Subject: Screw adjuster for rods on offset presses

Hello,

We overhaul offset printing presses. We need a screw adjuster that stands on the press frame, round a rod, and sets how high the rod's shoulder sits. Our fitters set it with the press stopped, first by hand and then with a spanner. We need about 240 a year.

The rod is 20 mm g6 and runs down through the adjuster and a 24 mm hole in the frame. Above its shoulder it is 34 mm in diameter, with a 0.6 mm root radius. Round the hole is a flat pad 50 mm across, which we can't drill. The shoulder must be settable anywhere from 30 to 33 mm above the pad, to within 0.1 mm. The guard leaves 60 mm across and 62 mm of height at every setting. One man holds the unit while the rod goes in, so please stay under 0.45 kg, with nothing loose to fall out.

A 100 N pull on a 150 mm spanner should give at least 4 kN at the shoulder, without scoring it. Somebody will pull 250 N one day, perhaps at the end of the travel, and that must not damage anything. The setting has to hold while the press vibrates.

Our fitters carry a 41 mm open spanner to ISO 3318 with a 14 mm thick jaw, a 150 mm pin spanner with a 7 mm pin, and a DIN 3405 funnel grease gun. The pin spanner has room to swing 60 degrees. There is ink, wash solvent and paper dust about, and regreasing must not need dismantling.

The maker we have in mind is a general engineering firm with machining, grinding, sheet metal, welding, wire work and heat treatment, and with outside suppliers for castings, forgings, mouldings, coatings and standard parts.

Regards,
Press overhaul workshop

## Design

## What the rod and the fitter ask for

The unit is a short jack with a hole through it. Thrust runs from the rod's shoulder down to the pad, and the pad can't be drilled, so the unit simply stands there, centred by the rod.

- Working torque: 100 N × 0.15 m = 15 N m, for at least 4 kN.
- Overload: 250 N × 0.15 m = 37.5 N m, also against either end stop.
- Travel: 3 mm, with the shoulder no higher than 30 mm at the bottom. This low shoulder governs the layout.

## Fitting screw, bearing and spanner under a 30 mm shoulder

| Choice | Option | Sized at the brief's limits | Result |
|---|---|---|---|
| Thread | Head's skirt screws over a stub on the body | 14 spanner + 11 thread (8 engaged, 3 travel) + 2.5 floor + 2.8 bearing + 3.5 ring = 33.8 mm lowest shoulder | Too high |
| | Head's spigot screws down into the body | Thread lies mostly inside the spanner flats; lowest shoulder 29.0 mm | Chosen |
| Bearing | Greased bronze washer, friction 0.1 at 16 mm radius | 15 / (2.93 + 1.6) = 3.3 kN | Under 4 kN |
| | Ball thrust bearing, 25 × 42 × 11 | 8.2 mm taller than needles; shoulder at 37 mm | Too high |
| | Needle cage and one washer | 2.78 mm high | Chosen |
| Outside | Fill the 60 mm allowed | Adds about 0.42 kg of steel | Too heavy |
| | Stay close round the bearing | 51 mm across | Chosen |

So there is a body that stands still, a collar that screws into it, and a hardened ring that stays still against the shoulder while the collar turns beneath it on needles. Under load, friction should keep the ring from sliding on the shoulder.

## The thread sets force, fineness and self-locking

I take M32 × 1.5. On M36 the wall of a 45 mm body is 4.5 mm, and a 6 mm lock screw would stand 1.5 mm proud. On M30 the spigot's wall at the thread relief would drop from 2.85 to 1.85 mm.

- Thrust: at a pitch radius of 15.5 mm and friction of 0.15, the thread takes 2.93 N m per kN. With about 0.6 N m of seal and needle drag, 14.4 / 2.93 = 4.9 kN. I size the load path for 5 kN.
- Fineness: 0.1 mm of height is 24 degrees of turn, or 10.7 mm at the knurl.
- Locking: the lead angle is 0.9 degrees against a friction angle near 10, so load alone can't turn it. An M5 screw with a brass tip presses on the spigot's thread against vibration.
- Engagement: 8.7 mm at the bottom of the travel, 9.3 mm of full thread at the top. At 5 kN the flanks see about 12 MPa, allowing for the grease flutes.

The collar's shoulder stops on the body's top. After 4.5 mm of lift, a snap ring on the spigot's nose meets the floor of a recess in the foot. The neck still overlaps its socket by 0.7 mm there.

## Needles that fit round the sleeve

The ring's sleeve is 23.95 mm across, so a metric cage of 20 mm bore won't go over it. The 25 × 42 metric cage would work, but it makes the neck, body and collar 2.3 mm wider. I use the inch size NTA-1625, 25.4 × 39.67, which passes the 41 mm mouth, and accept that it is a less common stock item.

At 5 kN each of 20 needles carries 250 N over 3.8 mm, a contact pressure of about 1,560 MPa. Soft C45 would dent, so the ring is 100Cr6 at 60 HRC, and a hardened washer covers the collar's floor. The needles' pitch radius is 16 mm and the thread relief's outside is 14.85, so the thrust overhangs by 1.15 mm. At 5 kN, spread over 93 mm of circumference, that bends the 2.5 mm floor with about 60 MPa.

## Keeping it together, clean and greased

A cover pressed 0.05 mm tight into the collar overlaps the ring's flange and leaves 0.15 mm of play. An O-ring between cover and ring is squeezed 13%. Grease at an estimated 3 bar pushes on about 860 mm², or 260 N. At friction 0.1 the press fit holds about 780 N, or 390 N with the bore at the top of H7, and a wire clip above secures the cover. Neither carries working thrust.

Grease enters through a funnel nipple and runs round the cover, across the needles, down the sleeve's undercut and through two ports to the thread. Two flutes in the body lead it along the thread and out at the foot.

## Where the tools grip

Eight 7.2 mm holes give a 45 degree step. They sit above the clip's groove, so they open into no grease space. The knurl serves for fast setting. The body's flats are 40.8 mm apart and 18.5 mm high. They stop below the socket, because further up they would cut into it.

## Making 240 a year

At this volume I use bar, tube and wire, with no dedicated tooling.

| Piece | Material | Process | What it asks of the shape |
|---|---|---|---|
| Body | C45, blackened | Turn, mill, drill, then bore and thread | Flutes drilled while the top is solid; thread runs out into the recess |
| Collar | C45 quenched and tempered, blackened | Turn, knurl, bore, drill | 3 mm thread relief; knurl raised above the band; fitting bores cut in one chucking |
| Thrust ring | 100Cr6 | Turn, harden, grind | Roots rounded R0.5 against quench cracks |
| Cover | C45, blackened | Turn from tube, mill the notch | Gland wall 0.8 mm; notch to a ball cutter's radius |
| Wire clip | Spring steel, 0.7 mm | Coil and bend, oil | One radius for all bends |

Bought: needle cage, TRA-1625 washer, O-ring 35 × 1.5, snap ring WR30, drive-in nipple, M5 × 6 lock screw with brass tip and polyamide patch, and a 2.5 mm hex key to pack with each adjuster.

## Building it from the mouth down

1. Drive the nipple into the collar.
2. Lay in washer, greased cage, ring and O-ring.
3. Press in the cover, its notch opposite the nipple, and let the clip open in its groove.
4. Grease the thread and screw the collar fully into the body.
5. Snap the stop ring on through the foot, then fit the lock screw.
6. Pump grease until it shows in the foot. Check lift, play and locking.

## Check against the brief

| Target | Verdict |
|---|---|
| Shoulder 30 to 33 mm above the pad | Met: 29.0 to 33.5 mm |
| Set to 0.1 mm | Met: 24 degrees of turn |
| 60 mm across, 62 mm high | Met: 51 mm, and 55.5 mm at full lift |
| Under 0.45 kg | Met: about 0.37 kg (collar 0.19, body 0.11, ring and the rest 0.07) |
| 4 kN from a 100 N pull | 4.9 kN calculated with a greased thread; to be tested |
| Shoulder not scored | To be tested; the ring stays still by friction |
| 250 N pull, mid-travel | About 12.5 kN, against a cage rating near 53 kN; to be tested |
| 250 N pull at the end stops | To be tested. Bottom: 6 kN gives 80 MPa on the 76 mm² stop face, but it reaches the collar's 2.5 mm floor through the neck wall, 5.7 mm outside the thread relief, and bends it with up to about 350 MPa, near the yield of C45. Before release the floor must grow to 3 mm, for about 245 MPa; the lowest shoulder then rises to 29.5 mm. Top: 7 kN on the 46 mm² groove flank, 150 MPa. The snap ring's resistance to twisting is to be tested |
| Holds under vibration | To be tested; the lock should hold about 6 N m |
| Nothing loose | Met: the cover keeps the bearing captive, the stop ring the collar, and the patch the loosened lock screw |
| Rod and pad | Met: 20 H6 bore with an R1 edge; foot bears from 37 to 44 mm, between the flats |
| Fitters' tools, 60 degree swing | Met for the spanners, with 45 degree steps, and the grease gun; missed for the lock screw, which also needs a 2.5 mm hex key. I pack one with each adjuster, but this stays open until you answer |
| Greased in place | Met in layout; flow to be tested |
| Ink, solvent and dust | To be tested; the O-ring closes the bearing's top, but the foot's outlet is open, and the O-ring's NBR must be checked against your wash |

Weak spots still open:

- At 5 kN the foot grips the pad with 15.2 N m, against 14.7 from the thread. That is almost no margin, and an oily pad grips less, so the fitter must hold the flats at every setting.
- A loose bar in place of the pin spanner will bruise the holes; the instructions must limit it to light setting.
- The grease outlet at the foot stays open. If dirt can come up through the frame's hole, the foot needs a wiper round the rod, and a shorter spigot to make room for it: the nose now comes within 0.5 mm of the pad.
- The cage's rating and the sizes of cage, washer and stop ring must be confirmed on ordering.
- The blackened faces need to be kept oiled, and wash solvent strips the oil. Unless you re-oil them, they need a plated finish.

Questions to you before release: will your fitters carry the small hex key beside their two spanners and the grease gun? If not, the lock needs a knurled head to turn by hand. Which wash do you use, will you re-oil after it, and does dirt reach the frame's hole from below?

design.py (build123d, millimetres) builds the pieces and their assembly, and ends with product, the parts list, where each made piece names the folder of its shop programs. Its other words: bodies: what moves as one, the first standing still; joins: how the copies of a body hold; joints: a tree, each at 0 in the pose drawn; after: joints that move first; holds_by: the pair that keeps a setting, or hand, or load; flexible: thin and springy; stops: copies that meet at the end of a range; couples: gears, screws, belts and cables; order: each copy with the way it comes from, and how far; show: about six seconds of the product at work; comes_out: pulls right out; planet: wheels on a carrier; part_of: the larger machine; in_place: wound, tied or threaded where it sits; carries: the load of its use; yearly: how many are made in a year; spec: the ratings, loads, sizes and flows of such a product; fills: oil, gas, sand, potting or vacuum in a vessel, not drawn.

FILE: design.py
"""Screw adjuster with a needle thrust bearing, for a 20 mm rod of a printing press."""
from math import pi, radians, tan

from build123d import *


ROD_D = 20  # standard bearing bore 20 H6, on the press's rod
EDGE, FINE_EDGE = 0.5, 0.3  # chamfers

# Adjusting thread M32 x 1.5 to ISO 261, which leaves the body enough wall for the lock screw
THREAD_D, PITCH = 32, 1.5
THREAD_PLAY = 0.14  # the spigot's flanks are cut so much under size (6g in 6H); drawn at size
RELIEF_W = 2 * PITCH
LIFT = 4.5  # three turns, from the collar's shoulder on the body to the stop ring in the foot

# Body: z = 0 at its foot
BODY_D, BODY_H = 45, 26
FLATS, FLAT_H = 40.8, 18.5  # for an ISO 3318 spanner, size 41
WAIST_D, WAIST_Z, WAIST_W = 44.2, 6, 8
RECESS_D = 36  # room of the stop ring; the foot bears so far out that it grips more than the thread
SOCKET_D, SOCKET_L = 42.7, 6.2  # takes the collar's neck
FLUTES, FLUTE_D, FLUTE_R = 2, 3, 15.5  # lead the grease along the whole thread
LOCK_Z = 14.5

# Collar: z = 0 on the shoulder that stops on the body
COLLAR_D, COLLAR_H = 50, 25
KNURL_D, KNURL_H, KNURL_DEPTH = 51, 14, 0.4
KNURL_TEETH, KNURL_ROWS, KNURL_HELIX, KNURL_LAND = 112, 10, 30, 0.05  # diamond knurl, raised by wheels; the land lies between two teeth
MOUTH_D, MOUTH_EDGE = 41, 0.8
BAR_HOLES, BAR_HOLE_D, BAR_SINK_D, BAR_HOLE_Z = 8, 7.2, 8.6, 17.3  # for a pin spanner; a loose bar serves for light setting only
NIPPLE_Z, NIPPLE_SEAT_R, NIPPLE_SEAT_D = 6.5, 24.5, 8.2
LAND_D, SEAT_ANGLE = 40.9, 30  # H7, holds the cover; the cone under it seats the cover and leads the bearing in
CHAMBER_D, CHAMBER_Z = 39.9, -3.3  # centres cage and washer by their rims
NECK_D, NECK_L = 42.4, 5.8
SPIGOT_L, SPIGOT_RELIEF_D, SPIGOT_BORE = 25.5, THREAD_D - 2.3, 22
NOSE_D, NOSE_L = 30, 4.5  # plain end of the spigot, which passes the body's thread
GUIDE_D, GUIDE_Z = 24, -16  # H8, guides the thrust ring
PORTS, PORT_D = 2, 2  # pass the grease from the bearing on to the thread

# Snap ring WR30 for shafts, and its groove in the nose
STOP_BORE, STOP_W, STOP_T, STOP_GAP = 29, 2.3, 1.5, 3
STOP_GROOVE_W, STOP_MARGIN = 1.6, 2

# Needle thrust cage NTA-1625 on a washer TRA-1625, the largest stock size that passes the mouth
BEARING_D, BEARING_BORE, NEEDLE_D, WASHER_T = 39.67, 25.4, 1.98, 0.8
NEEDLES, NEEDLE_L, NEEDLE_R = 20, 3.8, 16
CAGE_T, POCKET_D, POCKET_L = 1.2, 2.1, 4  # the pressed cage is drawn flat, with pockets that close over the needles

# Thrust ring: z = 0 on its track
FACE_D, FACE_Z, BORE_EDGE = 35, 3.5, 1
SLEEVE_D, SLEEVE_L, ROD_LEAD = GUIDE_D - 0.05, 14.5, 0.8
FLANGE_D, FLANGE_T, ROOT_R = 39, 1.5, 0.5  # lies under the cover; rounded roots against cracks in the quench
UNDERCUT_D, UNDERCUT_W, UNDERCUT_RAMP = 23, 7.5, 1  # grease runs down it, from the needles to the collar's ports

# O-ring 35 x 1.5 round the ring's face: it keeps dirt out and makes the grease cross the needles
SEAL_CORD = 1.5
GLAND_D, GLAND_L, GLAND_LEAD = 37.6, 1.7, 0.25

# Cover: z = 0 at the small end of the cone that rests in the collar
COVER_D, COVER_BORE, COVER_H = LAND_D + 0.05, 36, 4  # pressed in, so that the seal's drag doesn't turn it
SKIRT_D, SKIRT_L = 39.2, 6.3  # grease runs down round the skirt
GALLERY_D, GALLERY_W = 38, 3.5  # takes the grease from the nipple all round
NOTCH_W, NOTCH_DEPTH, NOTCH_R = 4, 3, 17.6  # closed at the back, so that no grease gets out here

# Wire clip: z = 0 in the middle of its hoop
WIRE_D, CLIP_ARC, BEND_R = 0.7, 345, 1.05
LEG_L, EYE_W, EYE_H, EYE_TAIL = 2.8, 2.8, 2.5, 1.6  # along the middle of the wire, corner to corner
GROOVE_D, GROOVE_W = 41.9, 0.8  # the wire's middle lies behind the lip, so thrust wedges it in

# Drive-in grease nipple with a funnel for a DIN 3405 gun, short pattern
NIPPLE_D, NIPPLE_L, NIPPLE_HEAD_D, NIPPLE_HEAD_H = 6, 3.5, 8, 1
FUNNEL_D, FUNNEL_L, NIPPLE_BORE = 6.2, 1.4, 1.6
NIPPLE_GRIP = 0.04  # the shank's ribs bite into the reamed hole; drawn as a plain oversize

# Set screw M5 x 6 with a brass tip; a DIN 267-28 polyamide patch keeps it from shaking out after each setting
LOCK_D, LOCK_L, LOCK_PITCH, LOCK_KEY, LOCK_SOCKET = 5, 6, 0.8, 2.5, 2
TIP_D, TIP_OUT, TIP_IN = 2.4, 1.2, 1.1

# Levels and sizes that follow
RING_PLAY = 0.15
KNURL_Z, KNURL_ROOT = COLLAR_H - KNURL_H, KNURL_D - 2 * KNURL_DEPTH
THREAD_Z = -NECK_L - RELIEF_W
PORT_Z = THREAD_Z + RELIEF_W / 2
NOSE_Z, THREAD_EDGE = NOSE_L - SPIGOT_L, (THREAD_D - NOSE_D) / 2
STOP_Z = STOP_MARGIN - SPIGOT_L
RECESS_L = BODY_H + STOP_Z + STOP_T + LIFT
NEEDLE_Z = CHAMBER_Z + WASHER_T + NEEDLE_D / 2
TRACK_Z = NEEDLE_Z + NEEDLE_D / 2
COVER_Z = TRACK_Z + FLANGE_T + RING_PLAY + SKIRT_L
GROOVE_Z = COVER_Z + COVER_H
CLIP_R = (GROOVE_D - WIRE_D) / 2
SEAT_SLOPE = tan(radians(SEAT_ANGLE))
SEAT_L, COVER_CONE_L, GLAND_LEAD_L = (LAND_D - CHAMBER_D) / 2 / SEAT_SLOPE, (COVER_D - CHAMBER_D) / 2 / SEAT_SLOPE, GLAND_LEAD / SEAT_SLOPE

UP = (Align.CENTER, Align.CENTER, Align.MIN)


def rim(piece, d, z):
    """The round edges of diameter d at height z."""
    circles = piece.edges().filter_by(GeomType.CIRCLE)
    return [e for e in circles if abs(e.radius - d / 2) < 1e-3 and abs(e.arc_center.Z - z) < 1e-3]


def make_body():
    ramp = (BODY_D - WAIST_D) / 2
    with BuildPart() as body:
        Cylinder(BODY_D / 2, BODY_H, align=UP)
        with BuildSketch(Plane.XZ):  # waist
            Polygon((BODY_D / 2, WAIST_Z), (BODY_D / 2, WAIST_Z + WAIST_W),
                    (WAIST_D / 2, WAIST_Z + WAIST_W - ramp), (WAIST_D / 2, WAIST_Z + ramp), align=None)
        revolve(axis=Axis.Z, mode=Mode.SUBTRACT)
        with Locations((0, 0, BODY_H)):
            Hole(THREAD_D / 2)
            Hole(SOCKET_D / 2, SOCKET_L)
        Cylinder(RECESS_D / 2, RECESS_L, align=UP, mode=Mode.SUBTRACT)
        with PolarLocations(FLUTE_R, FLUTES, 90):
            Hole(FLUTE_D / 2)
        chamfer(rim(body, BODY_D, 0) + rim(body, RECESS_D, 0), EDGE)
        chamfer(rim(body, BODY_D, BODY_H) + rim(body, SOCKET_D, BODY_H), FINE_EDGE)
        with BuildSketch():
            Circle(BODY_D)
            Rectangle(2 * BODY_D, FLATS, mode=Mode.SUBTRACT)
        extrude(amount=FLAT_H, mode=Mode.SUBTRACT)
        with BuildSketch(Plane.YZ):  # M5 for the lock screw
            with Locations((0, LOCK_Z)):
                Circle(LOCK_D / 2)
        extrude(amount=-BODY_D, mode=Mode.SUBTRACT)
    return body.part


def make_collar():
    tooth_w = pi * KNURL_ROOT / KNURL_TEETH - KNURL_LAND
    tooth_l = tooth_w / tan(radians(KNURL_HELIX))
    row_step = (KNURL_H - 2 * EDGE - tooth_l) / (KNURL_ROWS - 1)
    with BuildPart() as tooth:
        with BuildSketch(Plane.YZ.offset(KNURL_ROOT / 2 - KNURL_LAND)) as base:
            Polygon((tooth_w / 2, 0), (0, tooth_l / 2), (-tooth_w / 2, 0), (0, -tooth_l / 2))
        loft([base.sketch, Vertex(KNURL_D / 2, 0, 0)])
    with BuildPart() as collar:
        for d, low, high in [(NOSE_D, -SPIGOT_L, THREAD_Z), (SPIGOT_RELIEF_D, THREAD_Z, -NECK_L), (NECK_D, -NECK_L, 0),
                             (COLLAR_D, 0, KNURL_Z), (KNURL_ROOT, KNURL_Z, COLLAR_H), (THREAD_D, NOSE_Z + THREAD_EDGE, THREAD_Z)]:
            with Locations((0, 0, low)):
                Cylinder(d / 2, high - low, align=UP)
        with Locations((0, 0, NOSE_Z)):  # start of the thread
            Cone(NOSE_D / 2, THREAD_D / 2, THREAD_EDGE, align=UP)
        with Locations((0, 0, COLLAR_H)):
            Hole(SPIGOT_BORE / 2)
            for d, floor in [(GUIDE_D, GUIDE_Z), (CHAMBER_D, CHAMBER_Z), (LAND_D, COVER_Z + SEAT_L), (MOUTH_D, GROOVE_Z)]:
                Hole(d / 2, COLLAR_H - floor)
        with Locations((0, 0, COVER_Z)):  # seat of the cover
            Cone(CHAMBER_D / 2, LAND_D / 2, SEAT_L, align=UP, mode=Mode.SUBTRACT)
        with Locations((0, 0, GROOVE_Z)):  # groove of the clip
            Cylinder(GROOVE_D / 2, GROOVE_W, align=UP, mode=Mode.SUBTRACT)
        with BuildSketch(Plane.XY.offset(STOP_Z)):  # groove of the stop ring
            Circle(NOSE_D / 2)
            Circle(STOP_BORE / 2, mode=Mode.SUBTRACT)
        extrude(amount=STOP_GROOVE_W, mode=Mode.SUBTRACT)
        chamfer(rim(collar, MOUTH_D, COLLAR_H), MOUTH_EDGE)
        chamfer(rim(collar, KNURL_ROOT, COLLAR_H), (KNURL_ROOT - COLLAR_D) / 2)
        chamfer(rim(collar, COLLAR_D, 0) + rim(collar, NOSE_D, -SPIGOT_L) + rim(collar, SPIGOT_BORE, -SPIGOT_L), EDGE)
        chamfer(rim(collar, GUIDE_D, CHAMBER_Z) + rim(collar, NECK_D, -NECK_L), FINE_EDGE)
        with Locations((0, 0, PORT_Z)):
            with PolarLocations(GUIDE_D / 2, PORTS):
                Cylinder(PORT_D / 2, THREAD_D - GUIDE_D, rotation=(0, 90, 0), mode=Mode.SUBTRACT)
        with Locations(Plane.XZ * Pos(0, NIPPLE_Z, NIPPLE_SEAT_R)):  # spot face and reamed hole of the nipple
            Cylinder(NIPPLE_SEAT_D / 2, COLLAR_D, align=UP, mode=Mode.SUBTRACT)
            Hole(NIPPLE_D / 2, NIPPLE_SEAT_R)
        with Locations([Pos(0, 0, KNURL_Z + EDGE + tooth_l / 2 + row * row_step) * Rot(0, 0, 180 * row / KNURL_TEETH)
                        for row in range(KNURL_ROWS)]):
            with PolarLocations(0, KNURL_TEETH):
                add(tooth.part)
        with Locations([Pos(0, 0, BAR_HOLE_Z) * at * Rot(0, 90, 0) for at in PolarLocations(KNURL_D / 2, BAR_HOLES, 180 / BAR_HOLES)]):
            CounterSinkHole(BAR_HOLE_D / 2, BAR_SINK_D / 2, KNURL_D - MOUTH_D, 90)
    return collar.part


def make_stop_ring():
    with BuildPart() as ring:
        with BuildSketch():
            Circle(STOP_BORE / 2 + STOP_W)
            Circle(STOP_BORE / 2, mode=Mode.SUBTRACT)
            with Locations((STOP_BORE / 2, 0)):
                Rectangle(3 * STOP_W, STOP_GAP, mode=Mode.SUBTRACT)
        extrude(amount=STOP_T)
    return ring.part


def make_thrust_ring():
    with BuildPart() as ring:
        for d, low, high in [(SLEEVE_D, -SLEEVE_L, -UNDERCUT_W - UNDERCUT_RAMP), (UNDERCUT_D, -SLEEVE_L, 0),
                             (FLANGE_D, 0, FLANGE_T), (FACE_D, FLANGE_T, FACE_Z)]:
            with Locations((0, 0, low)):
                Cylinder(d / 2, high - low, align=UP)
        with Locations((0, 0, -UNDERCUT_W - UNDERCUT_RAMP)):
            Cone(SLEEVE_D / 2, UNDERCUT_D / 2, UNDERCUT_RAMP, align=UP)
        Hole(ROD_D / 2)
        fillet(rim(ring, UNDERCUT_D, 0) + rim(ring, FACE_D, FLANGE_T), ROOT_R)
        fillet(rim(ring, ROD_D, FACE_Z), BORE_EDGE)
        chamfer(rim(ring, ROD_D, -SLEEVE_L), ROD_LEAD)
        chamfer(rim(ring, FACE_D, FACE_Z) + rim(ring, SLEEVE_D, -SLEEVE_L), FINE_EDGE)
    return ring.part


def make_seal():
    with BuildPart() as seal:
        Torus((FACE_D + SEAL_CORD) / 2, SEAL_CORD / 2)
    return seal.part


def make_race_washer():
    with BuildPart() as washer:
        Cylinder(BEARING_D / 2, WASHER_T, align=UP)
        Hole(BEARING_BORE / 2)
    return washer.part


def make_cage():
    with BuildPart() as cage:
        Cylinder(BEARING_D / 2, CAGE_T)
        Hole(BEARING_BORE / 2)
        with PolarLocations(NEEDLE_R, NEEDLES):
            Cylinder(POCKET_D / 2, POCKET_L, rotation=(0, 90, 0), mode=Mode.SUBTRACT)
    return cage.part


def make_needle():
    with BuildPart() as needle:
        Cylinder(NEEDLE_D / 2, NEEDLE_L, rotation=(0, 90, 0))
    return needle.part


def make_cover():
    with BuildPart() as cover:
        for d, low, high in [(SKIRT_D, -SKIRT_L, -GALLERY_W), (GALLERY_D, -GALLERY_W, 0), (COVER_D, COVER_CONE_L, COVER_H)]:
            with Locations((0, 0, low)):
                Cylinder(d / 2, high - low, align=UP)
        Cone(CHAMBER_D / 2, COVER_D / 2, COVER_CONE_L, align=UP)
        Hole(COVER_BORE / 2)
        with Locations((0, 0, -SKIRT_L)):  # gland of the seal, and its lead-in
            Cylinder(GLAND_D / 2, GLAND_L, align=UP, mode=Mode.SUBTRACT)
            Cone(GLAND_D / 2 + GLAND_LEAD, GLAND_D / 2, GLAND_LEAD_L, align=UP, mode=Mode.SUBTRACT)
        chamfer(rim(cover, COVER_BORE, COVER_H), FINE_EDGE)
        with Locations((0, NOTCH_R, COVER_H - NOTCH_DEPTH + NOTCH_W / 2)):  # notch for the clip's eye
            Cylinder(NOTCH_W / 2, NOTCH_DEPTH, align=UP, mode=Mode.SUBTRACT)
            Sphere(NOTCH_W / 2, mode=Mode.SUBTRACT)
    return cover.part


def make_wire_clip():
    x, y = EYE_W / 2, CLIP_R - LEG_L
    with BuildPart() as clip:
        with BuildLine() as path:
            hoop = CenterArc((0, 0), CLIP_R, 90 + CLIP_ARC, -CLIP_ARC)
            FilletPolyline(hoop @ 1, (x, CLIP_R, 0), (x, y, 0), (-x, y, 0), (-x, y, -EYE_H), (x, y, -EYE_H),
                           (x, y, EYE_TAIL - EYE_H), radius=BEND_R)  # leg and eye, to pull the clip out by
        with BuildSketch(Plane(hoop @ 0, z_dir=hoop % 0)):
            Circle(WIRE_D / 2)
        sweep(path=path.wire())
    return clip.part


def make_grease_nipple():
    with BuildPart() as nipple:
        Cylinder(NIPPLE_HEAD_D / 2, NIPPLE_HEAD_H, align=UP)
        with Locations((0, 0, -NIPPLE_L)):
            Cylinder((NIPPLE_D + NIPPLE_GRIP) / 2, NIPPLE_L, align=UP)
        with Locations((0, 0, NIPPLE_HEAD_H - FUNNEL_L)):
            Cone(NIPPLE_BORE / 2, FUNNEL_D / 2, FUNNEL_L, align=UP, mode=Mode.SUBTRACT)
        Hole(NIPPLE_BORE / 2)
    return nipple.part


def make_lock_screw():
    with BuildPart() as screw:
        with Locations((0, 0, TIP_OUT)):
            Cylinder(LOCK_D / 2, LOCK_L - TIP_OUT, align=UP)
            chamfer(screw.edges().filter_by(GeomType.CIRCLE), 0.6 * LOCK_PITCH)
            Cylinder(TIP_D / 2, TIP_IN, align=UP, mode=Mode.SUBTRACT)
        with BuildSketch(Plane.XY.offset(LOCK_L)):
            RegularPolygon(LOCK_KEY / 2, 6, major_radius=False)
        extrude(amount=-LOCK_SOCKET, mode=Mode.SUBTRACT)
    return screw.part


def make_lock_pad():
    with BuildPart() as pad:
        Cylinder(TIP_D / 2, TIP_OUT + TIP_IN, align=UP)
        chamfer(rim(pad, TIP_D, 0), 0.2)
    return pad.part


if __name__ == "__main__":
    in_collar = Pos(0, 0, BODY_H)
    at_lock = Pos(-THREAD_D / 2, 0, LOCK_Z) * Rot(0, -90, 0)
    roller = make_needle()
    assembly = Compound(children=[
        Pos(0, 0, 0) * make_body(),  # Body-1
        in_collar * make_collar(),  # Collar-1
        in_collar * Pos(0, 0, STOP_Z) * make_stop_ring(),  # Stop ring-1
        in_collar * Pos(0, 0, CHAMBER_Z) * make_race_washer(),  # Race washer-1
        in_collar * Pos(0, 0, NEEDLE_Z) * make_cage(),  # Cage-1
        *[in_collar * Pos(0, 0, NEEDLE_Z) * pocket * roller for pocket in PolarLocations(NEEDLE_R, NEEDLES)],  # Needle
        in_collar * Pos(0, 0, TRACK_Z) * make_thrust_ring(),  # Thrust ring-1
        in_collar * Pos(0, 0, TRACK_Z + FLANGE_T + SEAL_CORD / 2) * make_seal(),  # Seal-1
        in_collar * Pos(0, 0, COVER_Z) * make_cover(),  # Cover-1
        in_collar * Pos(0, 0, GROOVE_Z + WIRE_D / 2) * make_wire_clip(),  # Wire clip-1
        in_collar * Pos(0, -NIPPLE_SEAT_R, NIPPLE_Z) * Rot(90, 0, 0) * make_grease_nipple(),  # Grease nipple-1
        at_lock * make_lock_screw(),  # Lock screw-1
        at_lock * make_lock_pad(),  # Lock pad-1
    ])

needles = [f"Needle-{n + 1}" for n in range(NEEDLES)]
turns = 360 * LIFT / PITCH
thrust = 5000  # N, from 15 N m on the collar, with the thread greased
set_screw = "set screw with brass tip M5 x 6, socket 2.5"
thrust_cage = "needle roller thrust cage NTA-1625, 25.4 x 39.67 x 1.98, 53 kN static"
product = {
    "name": "Printing press screw adjuster with needle thrust bearing",
    "yearly": 240,
    "part_of": "offset printing press",
    "pieces": {
        "Body": {"folder": "body", "material": "steel C45", "finish": "blackened steel", "threads": [
            {"male": False, "d": THREAD_D, "pitch": PITCH, "from": [0, 0, BODY_H - SOCKET_L], "to": [0, 0, RECESS_L]},
            {"male": False, "d": LOCK_D, "pitch": LOCK_PITCH, "from": [-BODY_D / 2, 0, LOCK_Z], "to": [-THREAD_D / 2, 0, LOCK_Z]}]},
        "Collar": {"folder": "collar", "material": "steel C45", "finish": "blackened steel", "threads": [
            {"male": True, "d": THREAD_D, "pitch": PITCH, "from": [0, 0, NOSE_Z], "to": [0, 0, THREAD_Z]}]},
        "Thrust ring": {"folder": "thrust_ring", "material": "bearing steel 100Cr6", "finish": "polished steel"},
        "Cover": {"folder": "cover", "material": "steel C45", "finish": "blackened steel"},
        "Wire clip": {"folder": "wire_clip", "material": "spring steel", "finish": "steel", "flexible": True},
        "Cage": {"bought": thrust_cage, "material": "case-hardened sheet steel", "finish": "steel", "grams": 4},
        "Needle": {"bought": thrust_cage, "material": "bearing steel 100Cr6", "finish": "steel", "grams": 0.09},
        "Race washer": {"bought": "thrust bearing washer TRA-1625, 25.4 x 39.67 x 0.8, hardened and polished",
                        "material": "bearing steel 100Cr6", "finish": "steel", "grams": 4.6},
        "Seal": {"bought": "ORING 35x1.5", "material": "rubber NBR", "finish": "black rubber"},
        "Stop ring": {"bought": "snap ring WR30 for a 30 shaft, 29 x 2.3 x 1.5", "material": "spring steel", "finish": "black steel",
                      "grams": 2.6, "flexible": True},
        "Grease nipple": {"bought": "drive-in funnel grease nipple 6, for a DIN 3405 gun, with ball check", "material": "steel",
                          "finish": "zinc steel", "inside": "brass", "grams": 1},
        "Lock screw": {"bought": set_screw, "material": "steel, 45H", "finish": "black steel", "grams": 0.47, "threads": [
            {"male": True, "d": LOCK_D, "pitch": LOCK_PITCH, "from": [0, 0, TIP_OUT], "to": [0, 0, LOCK_L]}]},
        "Lock pad": {"bought": set_screw, "material": "brass", "finish": "brass", "grams": 0.09},
    },
    "bodies": {
        "body": ["Body-1"],
        "collar": ["Collar-1", "Stop ring-1", "Race washer-1", "Cover-1", "Wire clip-1", "Grease nipple-1"],
        "ring": ["Thrust ring-1", "Seal-1"],
        "cage": ["Cage-1"],
        **{n.lower(): [n] for n in needles},
        "lock screw": ["Lock screw-1", "Lock pad-1"],
    },
    "joins": [["Grease nipple-1", "Collar-1", "press"], ["Cover-1", "Collar-1", "press"],
              ["Wire clip-1", "Collar-1", "snap"], ["Stop ring-1", "Collar-1", "snap"]],
    "joints": [
        {"name": "lock", "type": "screw", "on": "body", "moves": "lock screw", "at": [-THREAD_D / 2, 0, LOCK_Z], "axis": [-1, 0, 0],
         "pitch": LOCK_PITCH, "range": [0, 360 * LOCK_L / LOCK_PITCH], "comes_out": True},
        {"name": "adjust", "type": "screw", "on": "body", "moves": "collar", "at": [0, 0, BODY_H], "axis": [0, 0, 1],
         "pitch": PITCH, "range": [0, turns], "after": {"lock": 180}, "holds_by": ["Lock pad-1", "Collar-1"]},
        {"name": "ring", "type": "hinge", "on": "collar", "moves": "ring", "at": [0, 0, BODY_H + TRACK_Z], "axis": [0, 0, 1]},
        # Cage and needles float between the tracks and have no pins
        {"name": "cage", "type": "hinge", "on": "collar", "moves": "cage", "at": [0, 0, BODY_H + NEEDLE_Z], "axis": [0, 0, 1]},
        *[{"name": n.lower(), "type": "hinge", "on": "cage", "moves": n.lower(), "at": pocket.position + (0, 0, BODY_H + NEEDLE_Z),
           "axis": pocket.x_axis.direction} for n, pocket in zip(needles, PolarLocations(NEEDLE_R, NEEDLES))],
    ],
    "stops": [{"joint": "adjust", "at": 0, "between": ["Collar-1", "Body-1"]},
              {"joint": "adjust", "at": turns, "between": ["Stop ring-1", "Body-1"]},
              {"joint": "lock", "at": 0, "between": ["Lock pad-1", "Collar-1"]}],
    "couples": [{"follows": "cage", "drive": "ring", "ratio": 0.5, "between": ["Needle-1", "Thrust ring-1"], "friction": True, "planet": True},
                *[{"follows": n.lower(), "drive": "ring", "ratio": -NEEDLE_R / NEEDLE_D, "between": [n, "Thrust ring-1"],
                   "friction": True, "planet": True} for n in needles]],
    "order": [
        {"put": ["Body-1"]},
        {"group": "head", "steps": [
            {"put": ["Collar-1"]},
            {"put": ["Grease nipple-1"], "from": [0, -1, 0], "travel": 10},
            *[{"put": copies, "from": [0, 0, 1], "travel": 45}
              for copies in (["Race washer-1"], ["Cage-1", *needles], ["Thrust ring-1"], ["Seal-1"], ["Cover-1"])],
            {"put": ["Wire clip-1"], "in_place": "opened"}]},  # squeezed down the mouth, it springs open in its groove
        {"put": ["@head"], "from": [0, 0, 1], "travel": 30},  # greased and screwed in
        {"put": ["Stop ring-1"], "from": [0, 0, -1], "travel": 10},
        {"put": ["Lock screw-1", "Lock pad-1"], "from": [-1, 0, 0], "travel": 10},  # screwed in
    ],
    "show": [
        {"move": {"lock": 180}, "seconds": 0.5},
        {"move": {"adjust": turns, "ring": -turns}, "seconds": 2.5},
        {"move": {"adjust": 0, "ring": 0}, "seconds": 2.5},
        {"move": {"lock": 0}, "seconds": 0.5},
    ],
    "carries": [{"on": ["Thrust ring-1"], "newtons": thrust}],
    "fills": [{"in": "Collar-1", "of": "lithium-complex grease NLGI 2 with MoS2", "litres": 0.002}],  # bearing and thread
    "spec": {
        "size": [KNURL_D, KNURL_D, BODY_H + COLLAR_H],
        "grams": 370,
        "loads": [{"on": "Thrust ring-1", "newtons": thrust, "way": [0, 0, -1]}, {"joint": "adjust", "newton_metres": 15},
                  {"joint": "lock", "newton_metres": 0.9}],
        "work": [{"drive": "adjust", "by": "arm", "out": "adjust", "travel": LIFT, "newtons": thrust}],  # 100 N on a 150 pin spanner
        "flows": [{"of": "grease", "bar": 3, "in": [0, -NIPPLE_SEAT_R + 1, BODY_H + NIPPLE_Z], "out": [0, FLUTE_R + 1, RECESS_L - 1]}],
        "mates": [["Thrust ring-1", "bearing bore 20 H6"], ["Body-1", "spanner flats 41"]],
    },
}
